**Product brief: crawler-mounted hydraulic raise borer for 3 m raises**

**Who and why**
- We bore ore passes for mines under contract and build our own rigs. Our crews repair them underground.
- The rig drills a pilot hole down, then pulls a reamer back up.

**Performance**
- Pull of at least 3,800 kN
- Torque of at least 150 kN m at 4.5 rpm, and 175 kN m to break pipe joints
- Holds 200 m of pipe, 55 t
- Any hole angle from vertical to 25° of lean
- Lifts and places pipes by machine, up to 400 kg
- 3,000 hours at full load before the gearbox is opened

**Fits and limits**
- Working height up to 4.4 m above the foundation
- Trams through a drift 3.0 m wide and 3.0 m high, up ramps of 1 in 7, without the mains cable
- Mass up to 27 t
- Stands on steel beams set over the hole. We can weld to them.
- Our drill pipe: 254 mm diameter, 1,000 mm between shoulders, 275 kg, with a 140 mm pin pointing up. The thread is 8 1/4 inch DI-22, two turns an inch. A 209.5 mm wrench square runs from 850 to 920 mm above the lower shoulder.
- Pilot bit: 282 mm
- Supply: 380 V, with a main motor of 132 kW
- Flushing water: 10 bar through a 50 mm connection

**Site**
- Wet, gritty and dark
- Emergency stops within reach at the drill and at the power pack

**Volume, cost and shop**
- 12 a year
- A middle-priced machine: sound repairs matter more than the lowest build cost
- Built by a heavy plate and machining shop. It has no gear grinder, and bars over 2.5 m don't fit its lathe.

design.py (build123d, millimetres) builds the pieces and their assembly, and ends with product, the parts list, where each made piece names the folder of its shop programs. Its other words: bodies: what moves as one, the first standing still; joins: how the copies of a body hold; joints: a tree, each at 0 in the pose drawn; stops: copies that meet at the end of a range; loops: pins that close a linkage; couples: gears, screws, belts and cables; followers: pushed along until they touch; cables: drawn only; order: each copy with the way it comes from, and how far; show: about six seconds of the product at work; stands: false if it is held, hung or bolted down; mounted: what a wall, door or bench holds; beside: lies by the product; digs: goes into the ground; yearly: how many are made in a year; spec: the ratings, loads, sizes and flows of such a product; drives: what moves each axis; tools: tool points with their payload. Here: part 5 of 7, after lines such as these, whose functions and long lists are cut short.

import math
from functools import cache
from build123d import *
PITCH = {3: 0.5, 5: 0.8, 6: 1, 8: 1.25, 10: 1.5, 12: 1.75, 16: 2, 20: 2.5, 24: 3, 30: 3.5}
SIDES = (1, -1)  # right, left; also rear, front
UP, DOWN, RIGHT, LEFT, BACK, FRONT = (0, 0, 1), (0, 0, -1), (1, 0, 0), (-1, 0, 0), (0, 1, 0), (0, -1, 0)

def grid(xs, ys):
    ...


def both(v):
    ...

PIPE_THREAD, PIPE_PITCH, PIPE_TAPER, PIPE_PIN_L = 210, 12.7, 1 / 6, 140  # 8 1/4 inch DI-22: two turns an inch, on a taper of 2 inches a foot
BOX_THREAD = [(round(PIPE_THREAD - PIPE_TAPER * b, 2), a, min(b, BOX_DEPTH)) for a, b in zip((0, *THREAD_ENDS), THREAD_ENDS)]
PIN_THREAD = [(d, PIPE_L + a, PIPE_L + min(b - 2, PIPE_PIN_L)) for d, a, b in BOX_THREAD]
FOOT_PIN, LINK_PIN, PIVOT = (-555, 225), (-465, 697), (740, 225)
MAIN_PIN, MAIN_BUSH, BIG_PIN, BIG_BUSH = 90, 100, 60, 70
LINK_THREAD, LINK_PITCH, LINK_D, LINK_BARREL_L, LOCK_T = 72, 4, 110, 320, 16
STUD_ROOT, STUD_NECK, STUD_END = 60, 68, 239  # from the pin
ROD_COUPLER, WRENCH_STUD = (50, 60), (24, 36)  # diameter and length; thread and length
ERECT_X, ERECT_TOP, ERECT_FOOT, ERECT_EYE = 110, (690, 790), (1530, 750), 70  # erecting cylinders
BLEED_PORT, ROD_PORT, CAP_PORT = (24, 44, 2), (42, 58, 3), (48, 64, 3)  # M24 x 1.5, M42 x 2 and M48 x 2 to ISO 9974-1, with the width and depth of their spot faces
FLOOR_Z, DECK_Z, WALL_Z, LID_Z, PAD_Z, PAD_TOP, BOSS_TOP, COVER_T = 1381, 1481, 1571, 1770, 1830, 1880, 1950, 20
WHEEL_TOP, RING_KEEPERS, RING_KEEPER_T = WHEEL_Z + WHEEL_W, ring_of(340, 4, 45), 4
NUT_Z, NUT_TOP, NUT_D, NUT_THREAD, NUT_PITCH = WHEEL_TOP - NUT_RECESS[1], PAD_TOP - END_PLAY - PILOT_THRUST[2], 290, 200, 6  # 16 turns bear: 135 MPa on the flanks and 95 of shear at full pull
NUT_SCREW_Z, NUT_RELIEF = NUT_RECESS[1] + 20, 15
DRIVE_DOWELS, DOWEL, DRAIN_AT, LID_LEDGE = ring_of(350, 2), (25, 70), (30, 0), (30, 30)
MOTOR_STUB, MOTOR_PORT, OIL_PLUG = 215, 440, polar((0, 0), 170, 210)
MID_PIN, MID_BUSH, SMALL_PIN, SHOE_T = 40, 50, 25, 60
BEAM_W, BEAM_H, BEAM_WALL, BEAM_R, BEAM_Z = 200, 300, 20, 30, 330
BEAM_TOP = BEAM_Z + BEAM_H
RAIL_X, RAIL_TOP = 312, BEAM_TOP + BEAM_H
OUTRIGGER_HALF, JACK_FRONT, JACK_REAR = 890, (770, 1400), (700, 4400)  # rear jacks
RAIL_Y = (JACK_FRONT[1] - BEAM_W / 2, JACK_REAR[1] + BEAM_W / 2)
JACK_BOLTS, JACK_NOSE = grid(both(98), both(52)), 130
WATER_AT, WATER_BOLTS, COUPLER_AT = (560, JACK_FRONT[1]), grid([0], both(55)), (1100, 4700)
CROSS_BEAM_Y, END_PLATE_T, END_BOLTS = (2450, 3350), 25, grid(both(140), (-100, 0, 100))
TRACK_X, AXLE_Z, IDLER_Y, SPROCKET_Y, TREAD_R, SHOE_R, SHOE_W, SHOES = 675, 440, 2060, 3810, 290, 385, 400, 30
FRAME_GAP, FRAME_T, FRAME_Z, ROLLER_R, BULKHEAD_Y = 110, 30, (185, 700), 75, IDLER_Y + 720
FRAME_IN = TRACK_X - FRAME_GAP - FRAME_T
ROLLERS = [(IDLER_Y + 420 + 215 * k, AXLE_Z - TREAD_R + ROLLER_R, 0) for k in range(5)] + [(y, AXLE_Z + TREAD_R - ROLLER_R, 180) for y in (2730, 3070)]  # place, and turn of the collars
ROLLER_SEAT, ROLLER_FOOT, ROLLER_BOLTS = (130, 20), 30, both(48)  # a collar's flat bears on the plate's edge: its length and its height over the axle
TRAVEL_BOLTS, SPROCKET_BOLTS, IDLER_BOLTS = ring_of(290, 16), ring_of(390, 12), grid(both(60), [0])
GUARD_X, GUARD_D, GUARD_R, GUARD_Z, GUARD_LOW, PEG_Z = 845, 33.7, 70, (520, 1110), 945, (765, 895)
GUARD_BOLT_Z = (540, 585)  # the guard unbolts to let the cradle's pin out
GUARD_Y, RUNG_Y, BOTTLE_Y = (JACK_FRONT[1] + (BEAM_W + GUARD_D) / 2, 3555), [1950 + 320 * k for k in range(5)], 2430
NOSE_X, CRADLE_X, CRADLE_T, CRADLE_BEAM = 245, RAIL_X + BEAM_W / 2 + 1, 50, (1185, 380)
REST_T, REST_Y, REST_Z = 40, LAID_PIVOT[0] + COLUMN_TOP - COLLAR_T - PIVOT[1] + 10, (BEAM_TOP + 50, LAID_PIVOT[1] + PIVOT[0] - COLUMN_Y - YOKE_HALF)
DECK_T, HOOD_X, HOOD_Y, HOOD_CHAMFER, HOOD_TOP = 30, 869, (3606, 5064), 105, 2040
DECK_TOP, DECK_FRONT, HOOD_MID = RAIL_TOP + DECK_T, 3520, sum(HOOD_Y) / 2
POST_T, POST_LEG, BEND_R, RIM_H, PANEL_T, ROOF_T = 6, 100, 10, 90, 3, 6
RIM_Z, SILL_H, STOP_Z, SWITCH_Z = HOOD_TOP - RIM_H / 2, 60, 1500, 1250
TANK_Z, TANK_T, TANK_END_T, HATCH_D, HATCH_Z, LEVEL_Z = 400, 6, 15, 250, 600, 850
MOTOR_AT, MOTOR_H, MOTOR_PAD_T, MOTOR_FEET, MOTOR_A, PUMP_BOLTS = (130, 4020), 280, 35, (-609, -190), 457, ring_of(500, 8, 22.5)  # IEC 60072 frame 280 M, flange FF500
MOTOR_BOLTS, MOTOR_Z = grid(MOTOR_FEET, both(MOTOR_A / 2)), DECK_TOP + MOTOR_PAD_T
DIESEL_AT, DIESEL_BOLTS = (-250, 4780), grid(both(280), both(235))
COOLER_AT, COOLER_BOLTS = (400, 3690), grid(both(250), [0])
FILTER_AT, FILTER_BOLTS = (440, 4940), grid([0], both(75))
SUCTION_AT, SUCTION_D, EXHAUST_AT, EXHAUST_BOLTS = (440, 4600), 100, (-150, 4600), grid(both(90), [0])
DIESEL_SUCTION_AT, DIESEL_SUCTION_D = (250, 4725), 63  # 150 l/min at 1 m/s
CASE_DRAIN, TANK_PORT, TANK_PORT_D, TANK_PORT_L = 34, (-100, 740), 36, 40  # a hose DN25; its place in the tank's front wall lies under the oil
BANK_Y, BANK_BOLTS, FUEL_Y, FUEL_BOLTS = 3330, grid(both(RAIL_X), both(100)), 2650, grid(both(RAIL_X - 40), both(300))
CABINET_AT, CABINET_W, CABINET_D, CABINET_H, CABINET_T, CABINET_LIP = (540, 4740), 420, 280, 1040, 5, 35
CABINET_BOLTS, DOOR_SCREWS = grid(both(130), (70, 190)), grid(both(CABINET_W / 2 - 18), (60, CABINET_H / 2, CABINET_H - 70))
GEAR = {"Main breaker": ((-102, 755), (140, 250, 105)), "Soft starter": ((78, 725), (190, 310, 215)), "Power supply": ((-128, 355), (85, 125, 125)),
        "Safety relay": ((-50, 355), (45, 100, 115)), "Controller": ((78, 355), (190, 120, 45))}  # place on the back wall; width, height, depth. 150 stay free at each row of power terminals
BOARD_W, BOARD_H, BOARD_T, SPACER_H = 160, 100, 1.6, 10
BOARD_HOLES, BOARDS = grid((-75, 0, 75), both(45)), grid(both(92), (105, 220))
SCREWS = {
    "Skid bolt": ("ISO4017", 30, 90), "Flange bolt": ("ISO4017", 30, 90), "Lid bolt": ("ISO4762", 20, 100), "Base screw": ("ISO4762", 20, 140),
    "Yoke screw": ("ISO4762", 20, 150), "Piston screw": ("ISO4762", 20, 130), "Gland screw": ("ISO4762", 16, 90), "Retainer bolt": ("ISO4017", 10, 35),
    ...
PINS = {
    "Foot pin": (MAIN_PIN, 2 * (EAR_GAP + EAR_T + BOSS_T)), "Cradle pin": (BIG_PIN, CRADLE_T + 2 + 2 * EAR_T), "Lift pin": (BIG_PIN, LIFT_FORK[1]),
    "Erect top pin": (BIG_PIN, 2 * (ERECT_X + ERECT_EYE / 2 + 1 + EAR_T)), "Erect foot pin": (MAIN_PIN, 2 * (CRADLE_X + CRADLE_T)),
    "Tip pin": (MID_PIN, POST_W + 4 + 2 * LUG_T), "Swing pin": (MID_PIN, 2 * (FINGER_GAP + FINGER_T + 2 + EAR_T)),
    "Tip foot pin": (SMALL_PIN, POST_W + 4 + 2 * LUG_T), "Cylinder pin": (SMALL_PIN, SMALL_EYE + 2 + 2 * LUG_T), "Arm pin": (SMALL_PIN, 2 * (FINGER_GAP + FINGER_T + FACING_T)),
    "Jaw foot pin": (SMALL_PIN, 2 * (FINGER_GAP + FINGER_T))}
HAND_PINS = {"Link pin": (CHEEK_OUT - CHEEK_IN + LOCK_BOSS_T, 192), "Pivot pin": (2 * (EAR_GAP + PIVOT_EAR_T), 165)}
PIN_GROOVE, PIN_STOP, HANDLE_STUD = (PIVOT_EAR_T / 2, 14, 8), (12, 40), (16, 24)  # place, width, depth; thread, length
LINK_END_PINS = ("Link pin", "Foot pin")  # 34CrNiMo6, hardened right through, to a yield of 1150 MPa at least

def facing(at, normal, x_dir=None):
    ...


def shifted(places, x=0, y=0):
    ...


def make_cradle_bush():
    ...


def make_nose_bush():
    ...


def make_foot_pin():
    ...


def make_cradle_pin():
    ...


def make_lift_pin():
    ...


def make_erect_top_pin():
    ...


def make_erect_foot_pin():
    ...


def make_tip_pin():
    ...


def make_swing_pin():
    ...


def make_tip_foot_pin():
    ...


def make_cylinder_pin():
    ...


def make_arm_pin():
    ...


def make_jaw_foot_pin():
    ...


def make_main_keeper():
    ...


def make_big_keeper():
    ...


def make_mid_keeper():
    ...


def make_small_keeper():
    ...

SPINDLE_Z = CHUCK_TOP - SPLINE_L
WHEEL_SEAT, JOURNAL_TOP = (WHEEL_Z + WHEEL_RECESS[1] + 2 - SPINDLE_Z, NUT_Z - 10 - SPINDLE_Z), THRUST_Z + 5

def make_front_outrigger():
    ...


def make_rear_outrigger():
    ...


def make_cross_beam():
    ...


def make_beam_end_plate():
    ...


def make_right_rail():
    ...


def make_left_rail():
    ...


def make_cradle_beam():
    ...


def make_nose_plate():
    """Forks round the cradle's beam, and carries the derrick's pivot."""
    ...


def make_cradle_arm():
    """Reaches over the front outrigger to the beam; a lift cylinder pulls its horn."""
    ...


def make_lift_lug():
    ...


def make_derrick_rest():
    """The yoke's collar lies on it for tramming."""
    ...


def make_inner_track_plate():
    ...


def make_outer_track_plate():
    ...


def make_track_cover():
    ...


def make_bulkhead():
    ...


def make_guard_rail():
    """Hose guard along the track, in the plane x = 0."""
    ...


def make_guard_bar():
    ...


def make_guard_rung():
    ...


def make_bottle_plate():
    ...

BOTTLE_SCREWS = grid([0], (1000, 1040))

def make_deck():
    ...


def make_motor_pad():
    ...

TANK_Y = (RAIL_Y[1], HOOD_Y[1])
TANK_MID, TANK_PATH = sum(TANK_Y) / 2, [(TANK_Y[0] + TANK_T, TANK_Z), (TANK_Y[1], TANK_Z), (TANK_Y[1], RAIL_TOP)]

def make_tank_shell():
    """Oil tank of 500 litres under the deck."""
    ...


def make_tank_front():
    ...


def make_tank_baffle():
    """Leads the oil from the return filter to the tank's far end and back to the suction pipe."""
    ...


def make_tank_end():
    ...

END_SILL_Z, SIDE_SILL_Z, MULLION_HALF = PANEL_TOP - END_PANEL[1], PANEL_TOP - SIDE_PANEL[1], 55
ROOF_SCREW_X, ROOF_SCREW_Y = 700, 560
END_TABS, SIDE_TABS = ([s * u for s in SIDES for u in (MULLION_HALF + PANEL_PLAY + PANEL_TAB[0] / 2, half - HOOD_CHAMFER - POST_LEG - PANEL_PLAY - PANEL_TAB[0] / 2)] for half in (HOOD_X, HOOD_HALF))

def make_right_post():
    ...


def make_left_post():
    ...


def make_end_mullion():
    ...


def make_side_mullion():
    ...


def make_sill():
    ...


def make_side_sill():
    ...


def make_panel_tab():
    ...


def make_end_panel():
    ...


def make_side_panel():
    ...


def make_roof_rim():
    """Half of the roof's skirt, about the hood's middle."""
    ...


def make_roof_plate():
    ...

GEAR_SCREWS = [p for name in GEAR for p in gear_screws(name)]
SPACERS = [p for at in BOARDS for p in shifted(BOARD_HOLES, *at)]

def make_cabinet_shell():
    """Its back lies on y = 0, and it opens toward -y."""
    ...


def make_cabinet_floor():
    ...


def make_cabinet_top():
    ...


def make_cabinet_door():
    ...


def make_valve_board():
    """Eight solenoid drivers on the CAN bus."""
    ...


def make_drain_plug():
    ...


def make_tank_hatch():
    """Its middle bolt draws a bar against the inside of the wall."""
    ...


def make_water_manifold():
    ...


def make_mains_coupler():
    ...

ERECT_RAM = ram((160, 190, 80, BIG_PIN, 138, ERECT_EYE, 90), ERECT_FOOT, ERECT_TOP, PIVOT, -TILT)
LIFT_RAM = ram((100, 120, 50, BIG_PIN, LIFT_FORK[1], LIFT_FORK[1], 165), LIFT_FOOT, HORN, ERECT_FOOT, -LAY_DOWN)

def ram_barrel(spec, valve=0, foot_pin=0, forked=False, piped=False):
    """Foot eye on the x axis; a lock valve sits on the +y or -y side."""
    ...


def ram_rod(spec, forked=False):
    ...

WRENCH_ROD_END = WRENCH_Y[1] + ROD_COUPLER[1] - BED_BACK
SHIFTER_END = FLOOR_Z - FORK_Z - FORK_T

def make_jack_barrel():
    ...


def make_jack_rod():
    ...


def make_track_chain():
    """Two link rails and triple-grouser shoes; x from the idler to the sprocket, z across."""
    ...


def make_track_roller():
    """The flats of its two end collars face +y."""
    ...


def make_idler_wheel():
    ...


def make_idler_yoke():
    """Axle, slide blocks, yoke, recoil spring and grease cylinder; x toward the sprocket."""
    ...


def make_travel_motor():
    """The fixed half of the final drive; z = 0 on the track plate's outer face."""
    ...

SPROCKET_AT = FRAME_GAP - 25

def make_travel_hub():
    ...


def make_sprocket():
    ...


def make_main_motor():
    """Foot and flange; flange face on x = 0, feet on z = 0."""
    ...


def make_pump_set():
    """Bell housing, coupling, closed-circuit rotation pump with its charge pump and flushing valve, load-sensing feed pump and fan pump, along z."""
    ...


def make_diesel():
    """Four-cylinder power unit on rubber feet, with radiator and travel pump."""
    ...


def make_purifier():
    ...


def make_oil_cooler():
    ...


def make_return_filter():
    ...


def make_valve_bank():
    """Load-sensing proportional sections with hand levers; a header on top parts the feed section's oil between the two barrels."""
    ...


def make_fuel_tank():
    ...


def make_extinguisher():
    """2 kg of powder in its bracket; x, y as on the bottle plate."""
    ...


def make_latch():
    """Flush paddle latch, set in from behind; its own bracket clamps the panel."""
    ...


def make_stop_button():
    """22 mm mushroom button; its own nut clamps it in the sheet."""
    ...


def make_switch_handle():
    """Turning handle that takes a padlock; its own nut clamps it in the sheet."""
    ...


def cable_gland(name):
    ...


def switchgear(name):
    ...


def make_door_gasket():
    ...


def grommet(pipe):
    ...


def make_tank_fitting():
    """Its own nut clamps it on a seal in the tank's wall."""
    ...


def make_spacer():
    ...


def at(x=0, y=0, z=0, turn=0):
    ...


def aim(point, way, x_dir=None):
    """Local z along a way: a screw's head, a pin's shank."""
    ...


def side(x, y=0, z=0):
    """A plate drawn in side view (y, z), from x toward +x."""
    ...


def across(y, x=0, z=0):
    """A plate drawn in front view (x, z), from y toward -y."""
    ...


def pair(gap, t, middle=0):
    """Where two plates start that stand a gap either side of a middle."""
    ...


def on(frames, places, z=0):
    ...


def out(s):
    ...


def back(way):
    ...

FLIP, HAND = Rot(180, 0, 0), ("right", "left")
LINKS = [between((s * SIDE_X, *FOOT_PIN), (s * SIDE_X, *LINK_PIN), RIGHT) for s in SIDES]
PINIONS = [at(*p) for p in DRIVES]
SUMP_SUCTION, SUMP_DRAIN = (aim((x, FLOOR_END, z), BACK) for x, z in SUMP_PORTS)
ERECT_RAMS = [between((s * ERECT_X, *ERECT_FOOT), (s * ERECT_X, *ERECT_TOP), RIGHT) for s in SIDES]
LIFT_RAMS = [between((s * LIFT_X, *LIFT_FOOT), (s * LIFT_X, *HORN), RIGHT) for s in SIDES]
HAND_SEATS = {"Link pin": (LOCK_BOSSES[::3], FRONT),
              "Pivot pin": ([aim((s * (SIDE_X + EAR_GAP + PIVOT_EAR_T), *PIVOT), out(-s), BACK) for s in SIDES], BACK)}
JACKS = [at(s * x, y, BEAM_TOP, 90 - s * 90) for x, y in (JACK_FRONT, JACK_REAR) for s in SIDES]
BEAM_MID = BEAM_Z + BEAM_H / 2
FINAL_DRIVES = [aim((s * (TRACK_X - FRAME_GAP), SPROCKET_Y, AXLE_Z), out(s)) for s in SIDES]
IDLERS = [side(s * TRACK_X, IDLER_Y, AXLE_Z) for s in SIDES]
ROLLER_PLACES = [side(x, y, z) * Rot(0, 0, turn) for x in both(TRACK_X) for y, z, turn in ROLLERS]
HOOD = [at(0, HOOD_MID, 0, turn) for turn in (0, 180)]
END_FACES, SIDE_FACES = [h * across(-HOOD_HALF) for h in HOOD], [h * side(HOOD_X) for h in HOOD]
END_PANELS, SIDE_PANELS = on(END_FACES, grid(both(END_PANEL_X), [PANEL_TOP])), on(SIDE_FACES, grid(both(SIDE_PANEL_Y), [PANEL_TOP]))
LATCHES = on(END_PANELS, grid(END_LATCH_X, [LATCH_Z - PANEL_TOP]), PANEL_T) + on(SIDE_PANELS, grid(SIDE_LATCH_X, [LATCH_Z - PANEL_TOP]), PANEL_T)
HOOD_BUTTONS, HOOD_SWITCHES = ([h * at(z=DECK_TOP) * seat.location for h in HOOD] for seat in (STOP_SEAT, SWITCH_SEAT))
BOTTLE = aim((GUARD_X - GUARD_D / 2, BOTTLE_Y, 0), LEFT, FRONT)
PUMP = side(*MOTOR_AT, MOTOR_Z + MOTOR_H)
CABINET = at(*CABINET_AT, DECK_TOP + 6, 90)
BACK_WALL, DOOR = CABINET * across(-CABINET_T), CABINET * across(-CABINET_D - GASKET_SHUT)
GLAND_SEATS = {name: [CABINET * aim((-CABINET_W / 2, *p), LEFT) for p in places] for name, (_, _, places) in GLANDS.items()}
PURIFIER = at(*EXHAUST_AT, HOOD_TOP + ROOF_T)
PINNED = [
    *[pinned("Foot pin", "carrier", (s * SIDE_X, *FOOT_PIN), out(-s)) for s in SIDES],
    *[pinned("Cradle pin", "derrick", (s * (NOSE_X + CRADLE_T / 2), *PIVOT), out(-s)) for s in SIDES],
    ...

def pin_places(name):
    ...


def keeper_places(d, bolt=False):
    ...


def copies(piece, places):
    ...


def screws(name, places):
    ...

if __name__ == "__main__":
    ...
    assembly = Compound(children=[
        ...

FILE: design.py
        *copies(ram_rod(ERECT_RAM), ERECT_RAMS),  # Erect rod

        *copies(ram_barrel(LIFT_RAM, 1, forked=True), LIFT_RAMS),  # Lift cylinder
        *copies(ram_rod(LIFT_RAM, forked=True), LIFT_RAMS),  # Lift rod
        *copies(make_foot_pin(), pin_places("Foot pin")),  # Foot pin
        *copies(make_cradle_pin(), pin_places("Cradle pin")),  # Cradle pin
        *copies(make_lift_pin(), pin_places("Lift pin")),  # Lift pin
        *copies(make_erect_top_pin(), pin_places("Erect top pin")),  # Erect top pin
        *copies(make_erect_foot_pin(), pin_places("Erect foot pin")),  # Erect foot pin
        *copies(make_tip_pin(), pin_places("Tip pin")),  # Tip pin
        *copies(make_tip_foot_pin(), pin_places("Tip foot pin")),  # Tip foot pin
        *copies(make_swing_pin(), pin_places("Swing pin")),  # Swing pin
        *copies(make_cylinder_pin(), pin_places("Cylinder pin")),  # Cylinder pin
        *copies(make_arm_pin(), pin_places("Arm pin")),  # Arm pin
        *copies(make_jaw_foot_pin(), pin_places("Jaw foot pin")),  # Jaw foot pin
        *copies(make_main_keeper(), keeper_places(MAIN_PIN)),  # Main keeper
        *copies(make_big_keeper(), keeper_places(BIG_PIN)),  # Big keeper
        *copies(make_mid_keeper(), keeper_places(MID_PIN)),  # Mid keeper
        *copies(make_small_keeper(), keeper_places(SMALL_PIN)),  # Small keeper
        *screws("Main keeper bolt", keeper_places(MAIN_PIN, True)),  # Main keeper bolt
        *screws("Big keeper bolt", keeper_places(BIG_PIN, True)),  # Big keeper bolt
        *screws("Mid keeper bolt", keeper_places(MID_PIN, True)),  # Mid keeper bolt
        *screws("Small keeper bolt", keeper_places(SMALL_PIN, True)),  # Small keeper bolt

        side(-OUTRIGGER_HALF, JACK_FRONT[1], BEAM_MID) * make_front_outrigger(),  # Front outrigger-1
        side(-OUTRIGGER_HALF, JACK_REAR[1], BEAM_MID) * make_rear_outrigger(),  # Rear outrigger-1
        *copies(make_cross_beam(), [side(END_PLATE_T - FRAME_IN, y, BEAM_MID) for y in CROSS_BEAM_Y]),  # Cross beam
        *copies(make_beam_end_plate(), [side(x, y, BEAM_MID) for x in pair(FRAME_IN - END_PLATE_T, END_PLATE_T) for y in CROSS_BEAM_Y]),  # Beam end plate
        aim((RAIL_X, RAIL_Y[0], BEAM_MID + BEAM_H), BACK, LEFT) * make_right_rail(),  # Right rail-1
        aim((-RAIL_X, RAIL_Y[0], BEAM_MID + BEAM_H), BACK, LEFT) * make_left_rail(),  # Left rail-1
        side(-CRADLE_X, *CRADLE_BEAM) * make_cradle_beam(),  # Cradle beam-1
        *copies(make_nose_plate(), map(side, pair(NOSE_X, CRADLE_T))),  # Nose plate
        *copies(make_nose_bush(), [side(x, *PIVOT) for x in pair(NOSE_X, CRADLE_T)]),  # Nose bush
        *copies(make_cradle_arm(), map(side, pair(CRADLE_X, CRADLE_T))),  # Cradle arm
        *copies(make_cradle_bush(), [side(x, *ERECT_FOOT) for x in pair(CRADLE_X, CRADLE_T)]),  # Cradle bush
        *copies(make_lift_lug(), map(side, pair(RAIL_X + BEAM_W / 2, CRADLE_T))),  # Lift lug
        *copies(make_derrick_rest(), [at(x, REST_Y, REST_Z[0]) for x in both(RAIL_X + (BEAM_W + CRADLE_T) / 2)]),  # Derrick rest
        *copies(make_jack_barrel(), JACKS),  # Jack barrel
        *copies(make_jack_rod(), JACKS),  # Jack rod
        *screws("Jack screw", on(JACKS, JACK_BOLTS, 20)),  # Jack screw
        *copies(make_inner_track_plate(), map(side, pair(FRAME_IN, FRAME_T))),  # Inner track plate
        *copies(make_outer_track_plate(), map(side, pair(TRACK_X + FRAME_GAP, FRAME_T))),  # Outer track plate
        *copies(make_track_cover(), [at(x, 0, AXLE_Z + 100) for x in both(TRACK_X)]),  # Track cover
        *copies(make_bulkhead(), [across(BULKHEAD_Y + 20, x, AXLE_Z) for x in both(TRACK_X)]),  # Bulkhead
        *screws("Track frame bolt", [aim((s * (FRAME_IN - END_PLATE_T), y + u, BEAM_MID + v), out(-s)) for s in SIDES for y in CROSS_BEAM_Y for u, v in END_BOLTS]),  # Track frame bolt
        *copies(make_track_roller(), ROLLER_PLACES),  # Track roller
        *screws("Roller bolt", on([roller * across(ROLLER_SEAT[1] - ROLLER_FOOT) for roller in ROLLER_PLACES], grid(ROLLER_BOLTS, both(FRAME_GAP + FRAME_T / 2)))),  # Roller bolt
        *copies(make_idler_yoke(), IDLERS),  # Idler yoke
        *copies(make_idler_wheel(), IDLERS),  # Idler wheel
        *screws("Idler bolt", on([aim((x, BULKHEAD_Y + 20, AXLE_Z), BACK) for x in both(TRACK_X)], IDLER_BOLTS)),  # Idler bolt
        *copies(make_travel_motor(), FINAL_DRIVES),  # Travel motor
        *copies(make_travel_hub(), FINAL_DRIVES),  # Travel hub
        *screws("Travel drive bolt", on([d * Pos(0, 0, -FRAME_T) * FLIP for d in FINAL_DRIVES], TRAVEL_BOLTS)),  # Travel drive bolt
        *copies(make_sprocket(), on(FINAL_DRIVES, [(0, 0)], SPROCKET_AT)),  # Sprocket
        *screws("Sprocket bolt", on(FINAL_DRIVES, SPROCKET_BOLTS, SPROCKET_AT + 50)),  # Sprocket bolt
        *copies(make_track_chain(), IDLERS),  # Track chain
        *copies(make_guard_rail(), map(at, both(GUARD_X))),  # Guard rail
        *copies(make_guard_bar(), [aim((x, GUARD_Y[0] + 5, GUARD_LOW), BACK, LEFT) for x in both(GUARD_X)]),  # Guard bar
        *copies(make_guard_rung(), on([at()], grid(both(GUARD_X), RUNG_Y), GUARD_LOW - 10) + [aim((s * (GUARD_X + GUARD_D / 2), GUARD_Y[0], z), out(-s)) for s in SIDES for z in PEG_Z]),  # Guard rung
        *screws("Guard bolt", [aim((x, GUARD_Y[0] + GUARD_D / 2, z), BACK) for x, z in grid(both(GUARD_X), GUARD_BOLT_Z)]),  # Guard bolt
        BOTTLE * make_bottle_plate(),  # Bottle plate-1
        BOTTLE * Pos(0, 0, 6) * make_extinguisher(),  # Extinguisher-1
        *screws("Bottle screw", on([BOTTLE], BOTTLE_SCREWS, 10)),  # Bottle screw

        at(z=RAIL_TOP) * make_deck(),  # Deck-1
        side(TANK_END_T - HOOD_X) * make_tank_shell(),  # Tank shell-1
        across(TANK_Y[0] + TANK_T) * make_tank_front(),  # Tank front-1
        *copies(make_tank_end(), map(side, pair(HOOD_X - TANK_END_T, TANK_END_T))),  # Tank end
        across(TANK_MID + TANK_T / 2) * make_tank_baffle(),  # Tank baffle-1
        *copies(make_tank_hatch(), [aim((s * HOOD_X, TANK_MID, HATCH_Z), out(s)) for s in SIDES]),  # Tank hatch
        *copies(make_drain_plug(), [aim((s * HOOD_X, TANK_Y[0] + 100, TANK_Z + 30), out(s)) for s in SIDES] + [p * at(*DRAIN_AT, DECK_Z - 15) * FLIP for p in PINIONS] + [SUMP_DRAIN]),  # Drain plug
        *copies(make_right_post(), on(HOOD, [(0, 0)], DECK_TOP)),  # Right post
        *copies(make_left_post(), on(HOOD, [(0, 0)], DECK_TOP)),  # Left post
        *copies(make_end_mullion(), on(END_FACES, [(0, DECK_TOP)], -POST_T)),  # End mullion
        *copies(make_side_mullion(), on(SIDE_FACES, [(0, DECK_TOP)], -POST_T)),  # Side mullion
        *copies(make_sill(), on(END_FACES, [(0, END_SILL_Z)])),  # Sill
        *copies(make_side_sill(), on(SIDE_FACES, [(0, SIDE_SILL_Z)])),  # Side sill
        *copies(make_end_panel(), END_PANELS),  # End panel
        *copies(make_side_panel(), SIDE_PANELS),  # Side panel
        *copies(make_panel_tab(), on(END_FACES, grid(END_TABS, [END_SILL_Z]), -POST_T) + on(SIDE_FACES, grid(SIDE_TABS, [SIDE_SILL_Z]), -POST_T)),  # Panel tab
        *copies(make_latch(), LATCHES),  # Latch
        *copies(make_roof_rim(), on(HOOD, [(0, 0)], HOOD_TOP - RIM_H)),  # Roof rim
        at(z=HOOD_TOP) * make_roof_plate(),  # Roof plate-1
        *screws("Roof screw", on(END_FACES, grid(both(ROOF_SCREW_X), [RIM_Z]), POST_T) + on(SIDE_FACES, grid(both(ROOF_SCREW_Y), [RIM_Z]), POST_T)),  # Roof screw
        *copies(make_stop_button(), HOOD_BUTTONS),  # Stop button
        HOOD_SWITCHES[0] * make_switch_handle(),  # Battery switch-1
        HOOD_SWITCHES[1] * make_switch_handle(),  # Isolator handle-1
        PURIFIER * make_purifier(),  # Exhaust purifier-1
        *screws("Exhaust bolt", on([PURIFIER], EXHAUST_BOLTS, 6)),  # Exhaust bolt
        *copies(make_motor_pad(), on([at(*MOTOR_AT)], grid(MOTOR_FEET, [0]), DECK_TOP)),  # Motor pad
        at(*MOTOR_AT, MOTOR_Z) * make_main_motor(),  # Main motor-1
        *screws("Motor bolt", on([at(*MOTOR_AT)], MOTOR_BOLTS, MOTOR_Z + 30)),  # Motor bolt
        PUMP * make_pump_set(),  # Pump set-1
        *screws("Pump bolt", on([PUMP], PUMP_BOLTS, 22)),  # Pump bolt
        at(*DIESEL_AT, DECK_TOP) * make_diesel(),  # Diesel-1
        *screws("Diesel bolt", on([at(*DIESEL_AT)], DIESEL_BOLTS, DECK_TOP + 18)),  # Diesel bolt
        at(*COOLER_AT, DECK_TOP) * make_oil_cooler(),  # Oil cooler-1
        at(*FILTER_AT, DECK_TOP) * make_return_filter(),  # Return filter-1
        at(*SUCTION_AT, DECK_TOP) * grommet(SUCTION_D),  # Suction grommet-1
        at(*DIESEL_SUCTION_AT, DECK_TOP) * grommet(DIESEL_SUCTION_D),  # Diesel grommet-1
        across(TANK_Y[0], *TANK_PORT) * make_tank_fitting(),  # Tank fitting-1
        at(0, BANK_Y, RAIL_TOP) * make_valve_bank(),  # Valve bank-1
        at(0, FUEL_Y, RAIL_TOP) * make_fuel_tank(),  # Fuel tank-1
        *screws("Deck bolt", on([at(*COOLER_AT)], COOLER_BOLTS, DECK_TOP + 8) + on([at(*FILTER_AT)], FILTER_BOLTS, DECK_TOP + 8) + on([at(0, BANK_Y)], BANK_BOLTS, RAIL_TOP + 8)
                + on([at(0, FUEL_Y)], FUEL_BOLTS, RAIL_TOP + 8) + on([CABINET], [(u, -v) for u, v in CABINET_BOLTS]) + on([at(*WATER_AT)], WATER_BOLTS, BEAM_TOP + 8)),  # Deck bolt
        at(*WATER_AT, BEAM_TOP) * make_water_manifold(),  # Water manifold-1
        aim((*COUPLER_AT, 70), BACK) * make_mains_coupler(),  # Mains coupler-1
        CABINET * make_cabinet_shell(),  # Cabinet shell-1
        CABINET * Pos(0, 0, -6) * make_cabinet_floor(),  # Cabinet floor-1
        CABINET * Pos(0, 0, CABINET_H) * make_cabinet_top(),  # Cabinet top-1
        CABINET * across(-CABINET_D) * make_door_gasket(),  # Door gasket-1
        DOOR * make_cabinet_door(),  # Cabinet door-1
        *screws("Door screw", on([DOOR], DOOR_SCREWS, CABINET_T)),  # Door screw
        *copies(cable_gland("Power gland"), GLAND_SEATS["Power gland"]),  # Power gland
        *copies(cable_gland("Cable gland"), GLAND_SEATS["Cable gland"]),  # Cable gland
        BACK_WALL * Pos(*GEAR["Main breaker"][0]) * switchgear("Main breaker"),  # Main breaker-1
        BACK_WALL * Pos(*GEAR["Soft starter"][0]) * switchgear("Soft starter"),  # Soft starter-1
        BACK_WALL * Pos(*GEAR["Power supply"][0]) * switchgear("Power supply"),  # Power supply-1
        BACK_WALL * Pos(*GEAR["Safety relay"][0]) * switchgear("Safety relay"),  # Safety relay-1
        BACK_WALL * Pos(*GEAR["Controller"][0]) * switchgear("Controller"),  # Controller-1
        *screws("Gear screw", on([BACK_WALL], GEAR_SCREWS, 5)),  # Gear screw
        *copies(make_spacer(), on([BACK_WALL], SPACERS)),  # Spacer
        *copies(make_valve_board(), on([BACK_WALL], BOARDS, SPACER_H)),  # Valve board
        *screws("Board screw", on([BACK_WALL], SPACERS, SPACER_H + BOARD_T)),  # Board screw
    ])


# ======== Product ========
YELLOW, GREY, DARK, GREEN, BLUE_GREY = "#ecc400 paint", "#666d78 paint", "#3b4048 paint", "#9cc238 paint", "#5f6c82 paint"
S355, C45, CRMO, CRNIMO, CASE_STEEL, BRONZE = "structural steel S355", "steel C45", "alloy steel 42CrMo4", "alloy steel 34CrNiMo6", "case-hardening steel 16MnCr5", "phosphor bronze"


def of(name, count=1, first=1):
    """Names of copies that follow each other."""
    return [f"{name}-{k}" for k in range(first, first + count)]


def share(name, k, count=1):
    """The copies that belong to the k-th of several like assemblies."""
    return of(name, count, k * count + 1)


def each(count, *names):
    return [copy for name in names for copy in of(name, count)]


def made(material, finish, *names, **more):
    return {name: {"folder": name.lower().replace(" ", "_"), "material": material, "finish": finish, **more} for name in names}


def bought(what, finish, kg, *names, material="steel", **more):
    """A bought part, or the parts of one unit with the kilograms of each."""
    masses = kg if isinstance(kg, tuple) else (kg,) * len(names)
    finishes = finish if isinstance(finish, tuple) else (finish,) * len(names)
    return {name: {"bought": what, "finish": f, "material": material, "grams": round(m * 1000, 1), **more} for name, m, f in zip(names, masses, finishes)}


def thread(d, a, b, places=((0, 0),), male=False, pitch=None, on=Plane.XY):
    return [{"male": male, "d": d, "pitch": pitch or PITCH[d], "from": tuple(on.from_local_coords((*p, a))), "to": tuple(on.from_local_coords((*p, b)))} for p in places]


def threaded(pieces, name, *threads):
    pieces[name]["threads"] = [t for group in threads for t in group]


SCREW_FINISH = {"Gland screw": YELLOW, "Lid bolt": YELLOW, "Lip bolt": YELLOW, "Retainer bolt": YELLOW, "Pinion cover bolt": YELLOW, "Mount bolt": YELLOW, "Roller bolt": DARK}
pieces = {
    **made(S355, "#6b5546 paint", "Sole plate"),
    **made(S355, GREY, "Skid plate", "Skid rib", "Skid ear", "Pivot ear", "Ear boss", "Bed", "Table plate", "Inner cheek", "Outer cheek", "Rod deck", "Deck rib", "Stop post", "Cradle lug", "Cheek boss", "Lock boss", "Bracket cap",
           "Apron", "Pedestal", "Pedestal block", "Column seat", "Cross plate", "Pivot lug", "Erect lug", "Wrench guide", "Guide strap", "Shift band"),
    **made(S355, DARK, "Nose plate", "Cradle beam", "Cradle arm", "Lift lug", "Derrick rest"),
    **made(CRMO, GREY, "Link barrel", "Lower stud", "Upper stud"), **made(C45, GREY, "Lower lock ring", "Upper lock ring"),
    **made(S355, DARK, "Yoke", "Yoke collar", "Cross beam", "Beam end plate", "Right rail", "Left rail", "Motor pad", "Inner track plate", "Outer track plate", "Track cover", "Bulkhead", "Deck"),
    **made(S355, BLUE_GREY, "Front outrigger", "Rear outrigger"),
    **made(S355, YELLOW, "Barrel", "Barrel cap", "Gland flange", "Barrel flange", "Barrel web", "Saddle", "Sleeve", "Sleeve band", "Bush retainer", "Lid ledge", "Lid lip", "Case floor", "Case deck", "Case gusset",
           "Case side", "Right wall", "Left wall", "Case front", "Case back", "Case lid", "Drive pad", "Bearing boss", "Top cover", "Pinion cover", "Wrench sleeve", "Shift fork", "Mount plate", "Mount ear",
           "Post root", "Post", "Post cap", "Swing ear", "Tip lug", "Swing lug", "Arm finger", "Finger facing", "Jaw rim", "Arm stop", "Arm hub", "Arm bridge", "Arm lug", "Jaw plate", "Jaw pad", "Jaw shoe"),
    **made(S355, GREEN, "Shift disc", "Shift rim"),
    **made(S355, "zinc steel", "Main keeper", "Big keeper", "Mid keeper", "Small keeper", "Ring keeper", "Clamp half"),
    **made("mild steel S235", YELLOW, "Guard rail", "Guard bar", "Guard rung", "Bottle plate", "Right post", "Left post", "End mullion", "Side mullion", "End panel", "Side panel", "Panel tab"),
    **made("mild steel S235", "#4a5468 paint", "Sill", "Side sill", "Roof rim", "Roof plate", "Tank shell", "Tank front", "Tank end"), **made("mild steel S235", "steel", "Tank baffle"),
    **made("mild steel S235", "light grey paint", "Cabinet shell", "Cabinet floor", "Cabinet top", "Cabinet door"),
    **made(CRMO, "chrome", "Thrust rod"), **made(C45, "chrome", "Column"),
    **made(CRNIMO, "zinc steel", *LINK_END_PINS),
    **made(CRMO, "zinc steel", *[name for name in (*HAND_PINS, *PINS) if name not in LINK_END_PINS]),
    **made(CRMO, "steel", "Spindle", "Spindle nut", "Chuck cap", "Chuck body", "Chuck ring", "Floating box", "Socket", "Wrench half", "Table wrench", "Table bush"),
    **made(C45, "steel", "Thrust sleeve"), **made("bearing steel 100Cr6", "steel", "Ball ring"),
    **made(CASE_STEEL, "steel", "Bull wheel", "Pinion"),
    **made("ductile iron", "cast iron", "Gland", "Piston"),
    **made(BRONZE, "bronze", "Eye bush", "Cradle bush", "Nose bush", "Post bush", "Finger bush", "Guide bush", "Fork liner"),
    **made("stainless steel 304", "stainless steel", "Data plate", "Approval plate", "Wash tube"),
    **made("FR4", "green", "Valve board"),
    **{name: {"bought": f"{standard} M{d}x{length}", **({"finish": SCREW_FINISH[name]} if name in SCREW_FINISH else {})} for name, (standard, d, length) in SCREWS.items()},
    **bought("hexagon bolt M30 x 90, ISO 4017, 10.9", GREY, 0.7, "Skid bolt"), **bought("socket cap screw M30 x 260, ISO 4762, 12.9", "blackened steel", 1.65, "Chuck screw"),
    **bought("hexagon bolt M30 x 90, ISO 4017, 12.9", YELLOW, 0.7, "Flange bolt"), **bought("hardened washer 31 x 56 x 5, EN 14399-6", YELLOW, 0.065, "Flange washer"),
    **bought("compression die spring 20 x 32, ISO 10243 red, 168 N/mm, free length 32, ground ends", "red paint", 0.03, "Bearing spring", material="spring steel"),
    "Drive dowel": {"bought": "ISO2338 25x70"}, "Nut screw": {"bought": "ISO4026 M12x45"}, "Stop screw": {"bought": "ISO4026 M12x40"}, "Lid dowel": {"bought": "ISO2338 16x60"}, "Chuck dowel": {"bought": "ISO2338 10x40"},
    **bought("T-handle with an M16 stud", "zinc steel", 0.5, "Pin handle"),
    **bought("hydraulic slew drive, 250 cm3 variable axial piston motor on a 31.5:1 planetary reducer with brake, 45 kN m", (BLUE_GREY, "steel"), (365, 12), "Drive case", "Drive output"),
    **bought("spherical roller thrust bearing 29456 E", "steel", (42, 72), "Main thrust outer", "Main thrust inner"),
    **bought("spherical roller thrust bearing 29336 E", "steel", (6, 12), "Pilot thrust outer", "Pilot thrust inner"),
    **bought("cylindrical roller bearing NU 2948", "steel", (7.4, 3), "Lower radial outer", "Lower radial inner"),
    **bought("cylindrical roller bearing NU 1032", "steel", (4.4, 1.6), "Upper radial outer", "Upper radial inner"),
    **bought("cylindrical roller bearing SL18 2216", "steel", (0.7, 1.4), "Pinion foot outer", "Pinion foot inner"),
    **bought("cylindrical roller bearing SL18 3026", "steel", (2, 3.7), "Pinion neck outer", "Pinion neck inner"),
    **{name: part for name, what, kg in (("Piston seal", "piston seal 280 x 255 x 20", 0.25), ("Rod seal", "rod seal 170 x 190 x 16", 0.11), ("Rod wiper", "wiper 170 x 182 x 10", 0.04),
       ("Gland ring", "O-ring 274 x 7", 0.04), ("Column wiper", "wiper 280 x 292 x 8", 0.05), ("Upper seal", "shaft seal 150 x 180 x 15", 0.15), ("Lower seal", "shaft seal 250 x 280 x 15", 0.25),
       ("Piston ring", "O-ring 170 x 5.3", 0.015), ("Cover ring", "O-ring 136 x 2.65", 0.003), ("Suction grommet", "tank grommet for a 100 mm pipe", 0.08), ("Diesel grommet", "tank grommet for a 63 mm pipe", 0.05), ("Wash ring", "O-ring 64 x 3.5", 0.003), ("Box ring", "O-ring 68 x 5.3", 0.006),
       ("Back-up ring", "back-up ring 274 x 286 x 2.7, 90 Shore A", 0.02)) for part in bought(what, "black rubber", kg, name, material="rubber NBR").values()},
    **bought("hydraulic cylinder 160/80 x 290 with lock valve and 10 MPa relief on the piston side, 35 MPa", (GREY, "chrome"), (62, 28), "Erect cylinder", "Erect rod"),
    **bought("hydraulic cylinder 100/50 x 400 with fork ends and counterbalance valve, 35 MPa", (DARK, "chrome"), (42, 20), "Lift cylinder", "Lift rod"),
    **bought("hydraulic cylinder 80/40 x 315 with lock valve and position sensor, 20 MPa", (GREY, "chrome"), (14, 5.5), "Tip cylinder", "Tip rod"),
    **bought("hydraulic cylinder 80/40 x 235 with lock valve, 12 MPa relief on the piston side and position sensor, 20 MPa", (BLUE_GREY, "chrome"), (13, 5), "Swing cylinder", "Swing rod"),
    **bought("hydraulic cylinder 63/32 x 95 with built-in lock valve and position sensor, 32 MPa", (GREY, "chrome"), (7, 2.5), "Jaw cylinder", "Jaw rod"),
    **bought("hydraulic cylinder 50/32 x 180, front flange, with end switches", (GREY, "chrome"), (4, 2.9), "Wrench cylinder", "Wrench rod"),

    **bought("self-aligning rod coupler M24, 40 kN, with 1.5 of float each way and 2 degrees of swivel", "blackened steel", 0.9, "Rod coupler"),
    **bought("hydraulic cylinder 36/24 x 150, rear flange, with end switches", (YELLOW, "chrome"), (2.3, 1), "Shift cylinder", "Shift rod"),
    **bought("hydraulic levelling jack cylinder 100/63 x 400 with lock valve, 20 MPa", (BLUE_GREY, "chrome"), (92, 25), "Jack barrel", "Jack rod"),
    **bought("track final drive, axial piston motor with planetary gearbox and brake, 30 kN m", DARK, (110, 130), "Travel motor", "Travel hub"),
    **bought("track idler with yoke, recoil spring and grease tensioner", DARK, (105, 125), "Idler yoke", "Idler wheel"),
    **bought("track roller, sealed, 20 t class", DARK, 27, "Track roller"),
    **bought("track sprocket, 21 teeth", DARK, 75, "Sprocket"),
    **bought("steel track chain, 30 links with 400 mm triple-grouser shoes", "#4b4642 paint", 690, "Track chain"),
    **bought("induction motor 380 V 132 kW 1480 rpm, frame 280, B35", "#2f5a8c paint", 890, "Main motor"),
    **bought("tandem axial piston pump 250 + 250 cm3, 35 MPa, with a 55 cm3 charge pump, loop flushing valve, common case drain, fan gear pump, 132 kW power limiter, bell housing, coupling and relief valves", DARK, 340, "Pump set"),
    **bought("diesel power unit 90 kW with radiator, battery, run solenoid, travel pump and fan gear pump", DARK, 620, "Diesel"),
    **bought("exhaust purifier and silencer", "stainless steel", 12, "Exhaust purifier"),
    **bought("air-blast oil cooler 40 kW with a 2 bar bypass, and a hydraulic fan with two check-valved inlets", "aluminium", 60, "Oil cooler"),
    **bought("tank-top return filter 10 um with breather", DARK, 9, "Return filter"),
    **bought("load-sensing proportional valve bank, 15 sections up to 350 l/min, 24 V coils, with port reliefs, feed header, pressure sensors, a normally open dump valve, and a normally closed feed valve in the tilt and lay-down sections", DARK, 135, "Valve bank"),
    **bought("diesel tank 120 l", DARK, 42, "Fuel tank"),
    **bought("counterbalance valve 40 MPa, 480 l/min, banjo-mounted, M48 x 2", "zinc steel", 13, "Holding valve"),
    **bought("feed manifold with a 480 l/min regeneration valve for rapid feed", "zinc steel", 13, "Feed manifold"),
    **bought("gearbox lube pump 24 V 120 W, 4 l/min, with filter, flow divider and flow switch", DARK, 6, "Lube pump"),
    **bought("banjo fitting M12 x 1.5", "zinc steel", 0.07, "Lube fitting"), **bought("banjo fitting M16 x 1.5", "zinc steel", 0.11, "Sump fitting"),
    **bought("oil level glass M24 x 1.5", "brass", 0.06, "Level glass", material="brass"),
    **bought("tank clean-out cover 250 with seal and clamp bar", "aluminium", 4, "Tank hatch", material="aluminium"),
    **bought("flushing swivel DN50, 16 bar, with bearing, packing and hard-chromed wash pipe", "stainless steel", (12, 3), "Flushing swivel", "Swivel stem", material="stainless steel 316"),
    **bought("LED work lamp 24 V 18 W", "dark grey paint", 0.8, "Work lamp", material="aluminium"),
    **bought("CANopen inclinometer 24 V", "black plastic", 0.3, "Inclinometer", material="aluminium"),
    **bought("CANopen draw-wire sensor 2 m, 24 V", "aluminium", 1.2, "Draw wire sensor", material="aluminium"),
    **bought("CANopen ultrasonic distance sensor 1 m, 24 V", "aluminium", 0.9, "Pipe sensor", material="aluminium"),
    **bought("inductive speed pickup M12, 24 V", "stainless steel", 0.08, "Speed pickup"),
    **bought("gearbox breather M24 x 1.5 with splash baffle and 0.3 bar check valve", "zinc steel", 0.3, "Breather"), **bought("filler neck M24 x 1.5 with sealed cap", "red paint", 0.4, "Filler"),
    **bought("port plug M24 x 1.5 DIN 908", YELLOW, 0.11, "Port plug"),
    **bought("stud elbow M33 x 2 ISO 8434-1", "zinc steel", 0.45, "Stud elbow"), **bought("stud elbow M42 x 2 ISO 8434-1", "zinc steel", 0.9, "Barrel elbow"),
    **bought("junction box, IP67, with six M12 sockets", "light grey plastic", 0.3, "Junction box", material="aluminium"),
    **bought("water manifold with two ball valves and a DN50 coupling", "brass", 7, "Water manifold", material="brass"),
    **bought("water spray head with flat-fan nozzle", "stainless steel", 2.5, "Spray head"),
    **bought("mining cable coupler 400 A 660 V", DARK, 9, "Mains coupler", material="aluminium"),
    **bought("drain plug M16 with seal", "zinc steel", 0.04, "Drain plug"), **bought("bulkhead fitting DN25 with seal and clamp nut", "zinc steel", 0.3, "Tank fitting"),
    **bought("grease nipple M10", "blackened steel", 0.01, "Grease nipple"),
    **bought("powder fire extinguisher 2 kg with bracket", "#c0201c paint", 3.8, "Extinguisher"),
    **bought("flush paddle latch with clamp bracket", "stainless steel", 0.2, "Latch"),
    **bought("emergency stop button 22 mm, two channels, with clamp nut", "red plastic", 0.06, "Stop button", material="PA6"),
    **bought("emergency stop button in a box, two channels, IP66", "red plastic", 0.25, "Stop box", material="PA6"),
    **bought("cable-operated isolator handle for a padlock, with clamp nut", "red plastic", 0.4, "Isolator handle", material="PA6"),
    **bought("battery switch 24 V 100 A for a padlock, with clamp nut", "red plastic", 0.2, "Battery switch", material="PA6"),
    **bought("cable gland M20 with clamp nut", "nickel", 0.05, "Cable gland", material="brass"), **bought("cable gland M63 with clamp nut", "nickel", 0.45, "Power gland", material="brass"),
    **bought("moulded-case motor circuit breaker, 400 A frame, overload trip set to 250 A, with isolator, earth-leakage release and cable operator", "light grey plastic", 6, "Main breaker", material="PA6"),
    **bought("soft starter 380 V 132 kW with line contactor, bypass and phase relay", "dark grey plastic", 10, "Soft starter", material="PA6"),
    **bought("power supply 380 V to 24 V 40 A with input fuses and a battery input", "aluminium", 1.5, "Power supply", material="aluminium"),
    **bought("two-channel safety relay 24 V with a 40 A output contactor", "yellow plastic", 0.3, "Safety relay", material="PA6"),
    **bought("mobile CAN controller 24 V with radio receiver and memory card", "black plastic", 1.1, "Controller", material="aluminium"),
    **bought("die-cut door gasket, closed-cell EPDM 3 mm", "black rubber", 0.03, "Door gasket", material="foam"),
    **bought("hexagon spacer M3 x 10, male-female", "brass", 0.002, "Spacer", material="brass"),
    **bought("raise drill pipe 254 x 1000, DI-22", "#a87c48 paint", 275, "Drill pipe")}
for name in ("Lower stud", "Upper stud"):
    threaded(pieces, name, thread(LINK_THREAD, STUD_END, STUD_NECK, male=True, pitch=LINK_PITCH))
for name in ("Lower lock ring", "Upper lock ring"):
    threaded(pieces, name, thread(LINK_THREAD, 0, LOCK_T, pitch=LINK_PITCH))
threaded(pieces, "Link barrel", thread(LINK_THREAD, 0, LINK_BARREL_L / 2 - 10, pitch=LINK_PITCH), thread(LINK_THREAD, LINK_BARREL_L, LINK_BARREL_L / 2 + 10, pitch=LINK_PITCH))
threaded(pieces, "Spindle", thread(NUT_THREAD, NUT_TOP - 2 - SPINDLE_Z, WHEEL_SEAT[1] + NUT_RELIEF, male=True, pitch=NUT_PITCH))
threaded(pieces, "Spindle nut", thread(NUT_THREAD, 0, NUT_TOP - NUT_Z, pitch=NUT_PITCH))
threaded(pieces, "Floating box", *[thread(*length, pitch=PIPE_PITCH) for length in BOX_THREAD])
threaded(pieces, "Drill pipe", *[thread(d, b, a, male=True, pitch=PIPE_PITCH) for d, a, b in PIN_THREAD])
threaded(pieces, "Wrench rod", thread(WRENCH_STUD[0], WRENCH_ROD_END, WRENCH_ROD_END - WRENCH_STUD[1], male=True))
threaded(pieces, "Rod coupler", thread(WRENCH_STUD[0], 0, -WRENCH_STUD[1], male=True), thread(WRENCH_STUD[0], ROD_COUPLER[1], ROD_COUPLER[1] - WRENCH_STUD[1] - 1))
threaded(pieces, "Shift rod", thread(12, SHIFTER_END, SHIFTER_END - 26))
threaded(pieces, "Idler yoke", thread(20, BULKHEAD_Y - IDLER_Y, BULKHEAD_Y - IDLER_Y - 35, [(v, u) for u, v in IDLER_BOLTS], on=Plane.YZ))
threaded(pieces, "Travel motor", thread(16, 0, 28, TRAVEL_BOLTS))
threaded(pieces, "Travel hub", thread(16, SPROCKET_AT, SPROCKET_AT - 30, SPROCKET_BOLTS))
threaded(pieces, "Main motor", thread(16, 0, -25, shifted(PUMP_BOLTS, y=MOTOR_H), on=Plane.YZ))
threaded(pieces, "Drive case", thread(33, MOTOR_STUB, MOTOR_STUB - 20, grid(both(55), [0]), pitch=2, on=facing((0, 0, MOTOR_PORT), BACK)))
threaded(pieces, "Spacer", thread(3, 0, -6, male=True), thread(3, SPACER_H, SPACER_H - 6))
threaded(pieces, "Speed pickup", thread(12, 0, WHEEL_TOP + 2 - PAD_Z, male=True, pitch=1))
for name, d, length, pitch in (("Port plug", 24, 16, 1.5), ("Stud elbow", 33, 16, 2), ("Breather", 24, 16, 1.5), ("Drain plug", 16, 12, 1.5), ("Grease nipple", 10, 10, 1.5),
                               ("Holding valve", CAP_PORT[0], 16, 2), ("Barrel elbow", ROD_PORT[0], 16, 2), ("Filler", 24, 16, 1.5), ("Lube fitting", 12, 12, 1.5), ("Sump fitting", 16, 12, 1.5), ("Level glass", 24, 12, 1.5), ("Pin handle", *HANDLE_STUD, None),
                               *((name, *SCREWS[name][1:], None) for name in ("Skid bolt", "Chuck screw", "Flange bolt"))):
    threaded(pieces, name, thread(d, 0, -length, male=True, pitch=pitch))

# ---- Order of assembly. A step that welds or presses also lists its joins.
joins = []


def put(names, way=UP, travel=400, **more):
    names = [names] if isinstance(names, str) else names
    return {"put": [n if n[0] == "@" or n[-1].isdigit() and "-" in n else f"{n}-1" for n in names], "from": way, "travel": travel, **more}


def joined(how, names, to, way=UP, travel=400):
    step = put(names, way, travel)
    joins.extend([a, b, how] for a in step["put"] for b in put(to)["put"])
    return step


def weld(names, to, way=UP, travel=400):
    """MAG welds."""
    return joined("weld", names, to, way, travel)


def press(names, into, way=UP, travel=400):
    return joined("press", names, into, way, travel)


def group(name, way, travel, *steps):
    return [{"group": name, "steps": [s for step in steps for s in (step if isinstance(step, list) else [step])]}, put("@" + name, way, travel)]


def bolts(name, way, count, k=0, first=None):
    return put(of(name, count, first or k * count + 1), way, SCREWS[name][2] + 1)


def reach_in(names, *moves):
    """For screws that have no straight way in."""
    return {"put": names, "path": moves}


def bearing(name, k, shaft, housing=None):
    """Both rings go in together, each with a light press; but a thrust bearing's housing washer floats, and a pinion's outer rings slide in their seats."""
    inner, outer = f"{name} inner-{k + 1}", f"{name} outer-{k + 1}"
    joins.extend([ring, seat, "press"] for ring, seat in ((inner, shaft), (outer, housing)) if seat)
    return [inner, outer]


def pin_copies(pin):
    size = {MAIN_PIN: "Main", BIG_PIN: "Big", MID_PIN: "Mid", SMALL_PIN: "Small"}[pin["d"]]
    number = lambda key: 1 + [p["head"] for p in PINNED if p[key] == pin[key]].index(pin["head"])
    return [f"{pin['name']}-{number('name')}", f"{size} keeper-{number('d')}", f"{size} keeper bolt-{number('d')}"]


def drive_pin(name, k=0):
    pin = [p for p in PINNED if p["name"] == name][k]
    shank, washer, bolt = pin_copies(pin)
    return [put(shank, back(pin["way"]), pin["grip"] + 2), put(washer, pin["way"], 20), put(bolt, pin["way"], SCREWS[bolt.split("-")[0]][2] + 1)]


def set_pin(name, k):
    """A pin that is drawn by hand, with its handle and locking screw."""
    (seats_of, lock), n = HAND_SEATS[name], 2 * list(HAND_SEATS).index(name) + k + 1
    way = back(direction(seats_of[k]))
    return [put(share(name, k), way, HAND_PINS[name][0] + 2), put(f"Pin handle-{n}", way, 30), put(f"Stop screw-{n}", lock, PIN_STOP[1] + 15)]


def direction(place):
    return tuple(Plane(place).z_dir)


def skid(k):
    bed, ears = share("Skid plate", k), share("Skid ear", k, 2)
    return [*group(f"{HAND[k]} skid", UP, 300, put(bed), weld(share("Skid rib", k), bed), weld(ears + share("Pivot ear", k, 2), bed),
                   *[weld(boss, ear, out(e), 50) for boss, ear, e in zip(share("Ear boss", k, 2), ears, SIDES)]), bolts("Skid bolt", UP, 8, k)]


def link(k):
    way = direction(LINKS[k])
    end = lambda word, toward: group(f"{HAND[k]} {word.lower()} link end", back(toward), 200, put(share(f"{word} stud", k)), put(share(f"{word} lock ring", k), toward, 200))
    return [*group(f"{HAND[k]} link", way, 300, put(share("Link barrel", k)), end("Lower", way), end("Upper", back(way))), *drive_pin("Foot pin", k)]


def guard(k):
    rail, bar = share("Guard rail", k), share("Guard bar", k)
    return group(f"{HAND[k]} guard", UP, 200, put(rail), weld(bar, rail, BACK, 30), weld(share("Guard rung", k, len(RUNG_Y)), rail + bar, DOWN, 200),
                 weld(of("Guard rung", 2, 2 * (len(RUNG_Y) + k) + 1), rail, out(-SIDES[k]), 40), *([weld("Bottle plate", rail, LEFT, 50)] if k == 0 else []))


def frame():
    beams, rails, tank = ["Front outrigger", "Rear outrigger", *of("Cross beam", 2)], ["Right rail", "Left rail"], ["Tank shell", "Tank front", *of("Tank end", 2)]
    corners = {0: ["Right post-1", "Left post-1", "End mullion-1"], 1: ["Right post-2", "Left post-2", "End mullion-2"]}
    joins.append(["Tank front-1", "Rear outrigger-1", "weld"])
    joins.extend([t, "Deck-1", "weld"] for t in put(tank)["put"])
    return group("frame", BACK, 600, put(beams), weld(rails, beams),
                 *[weld(share("Lift lug", k) + share("Derrick rest", k), rails[k], out(SIDES[k]), 60) for k in (0, 1)],
                 *[weld(f"Ear boss-{5 + k}", rails[k], out(-SIDES[k]), 50) for k in (0, 1)],
                 *[weld(f"Beam end plate-{2 * k + j + 1}", f"Cross beam-{j + 1}", out(SIDES[k]), 100) for k in (0, 1) for j in (0, 1)],
                 group("tank", BACK, 200, put("Tank shell"), weld("Tank front", "Tank shell", FRONT, 50), weld("Tank baffle", "Tank shell"), *[weld(share("Tank end", k), ["Tank shell", "Tank front"], out(SIDES[k]), 100) for k in (0, 1)]),
                 weld("Deck", rails), weld(of("Motor pad", 2), "Deck"), weld(each(2, "Right post", "Left post", "End mullion", "Side mullion"), "Deck"),
                 weld("Sill-1", corners[0], FRONT, 50), weld("Sill-2", corners[1], BACK, 50), *[weld(share("Side sill", k), ["Deck", *share("Side mullion", k)], out(SIDES[k]), 50) for k in (0, 1)])


def cradle():
    ends = [[weld(share("Cradle arm", k), "Cradle beam", out(s), 60), press(share("Cradle bush", k), share("Cradle arm", k), out(s), 60), press(share("Nose bush", k), share("Nose plate", k), out(s), 60)] for k, s in enumerate(SIDES)]
    return [*group("cradle", UP, 900, put("Cradle beam"), weld(of("Nose plate", 2), "Cradle beam", FRONT), *ends),
            *[put(share(f"{name} cylinder", k) + share(f"{name} rod", k), UP) for name in ("Erect", "Lift") for k in (0, 1)], *drive_pin("Erect foot pin"), *[step for k in range(4) for step in drive_pin("Lift pin", k)]]


def track(k):
    s, inner, outer, count = SIDES[k], share("Inner track plate", k), share("Outer track plate", k), len(ROLLERS)
    rollers, fixings, webs = share("Track roller", k, count), share("Roller bolt", k, 4 * count), share("Track cover", k) + share("Bulkhead", k)
    return [*group(f"{HAND[k]} track", out(s), 600, put(inner), weld(webs[0], inner, out(s)), weld(webs[1], inner, out(s)), weld(outer, webs, out(s)),
                   put(rollers[:-2], DOWN, 200), put(fixings[:-8], DOWN, 60), put(rollers[-2:], UP, 200), put(fixings[-8:], UP, 60),
                   put(share("Idler yoke", k) + share("Idler wheel", k), FRONT, 900), bolts("Idler bolt", BACK, 2, k),
                   put(share("Travel motor", k) + share("Travel hub", k), out(s)), bolts("Travel drive bolt", out(-s), 16, k), put(share("Sprocket", k), out(s)), bolts("Sprocket bolt", out(s), 12, k),
                   {"put": share("Track chain", k), "in_place": "wound"}), reach_in(share("Track frame bolt", k, 12), out(-s * 95), (0, 0, -700))]


def cabinet():
    wall = "Cabinet shell-1"
    return [*group("cabinet", UP, 1200, put(wall), weld("Cabinet floor", wall, DOWN), weld("Cabinet top", wall), joined("clamp", of("Power gland", 2) + of("Cable gland", len(GLAND_SEATS["Cable gland"])), wall, FRONT, 30),
                   put(list(GEAR), RIGHT), put(of("Gear screw", len(GEAR_SCREWS)), RIGHT), put(of("Spacer", len(SPACERS)), RIGHT), put(of("Valve board", 4), RIGHT), put(of("Board screw", len(SPACERS)), RIGHT)),
            reach_in(of("Deck bolt", 2, 13), (0, 0, 65), (0, -100, 0), (400, 0, 0)), reach_in(of("Deck bolt", 2, 15), (0, 0, 65), (400, 0, 0)), put("Door gasket", RIGHT, 30), put("Cabinet door", RIGHT, 30), bolts("Door screw", RIGHT, len(DOOR_SCREWS))]


def hood():
    steps, ways = [], (FRONT, BACK, RIGHT, LEFT)
    for n in range(8):
        sheet, inward = share(f"{('End', 'Side')[n // 4]} panel", n % 4), back(ways[n // 2])
        steps += group(f"panel {n + 1}", UP, 1100, put(sheet), weld(share("Panel tab", n, 2), sheet, inward, 20), joined("clamp", share("Latch", n, 2), sheet, inward, 40))
    steps += group("roof", UP, 200, put("Roof rim-1"), weld("Roof rim-2", "Roof rim-1", LEFT), weld("Roof plate", of("Roof rim", 2))) + [bolts("Roof screw", way, 2, k) for k, way in enumerate(ways)]
    return steps + [joined("clamp", [f"Stop button-{k + 1}", switch], share("Left post", k), direction(HOOD_BUTTONS[k]), 60) for k, switch in enumerate(("Battery switch", "Isolator handle"))] + [put("Exhaust purifier"), bolts("Exhaust bolt", UP, 2)]


def power_pack():
    return [*group("pump unit", UP, 1200, put("Main motor"), put("Pump set", RIGHT), bolts("Pump bolt", RIGHT, 8)), *[reach_in(of("Motor bolt", 4)[k::2], (0, 0, 61), (0, 120 * SIDES[k], 0), (0, 0, 1200)) for k in (0, 1)],
            press(["Suction grommet", "Diesel grommet"], "Deck", UP, 30), reach_in(joined("clamp", "Tank fitting", "Tank front")["put"], (0, -250, 0), (0, 0, -700)), put("Diesel", UP, 1200), bolts("Diesel bolt", UP, 4),
            put(["Oil cooler", "Return filter", "Valve bank", "Fuel tank"], UP, 1200), bolts("Deck bolt", UP, 12), *cabinet(), *hood(),
            *[step for k, s in enumerate(SIDES) for step in (put([f"Drain plug-{k + 1}", f"Level glass-{k + 2}"], out(s), 20), joined("clamp", share("Tank hatch", k), share("Tank end", k), out(s), 30))],
            put("Mains coupler")]
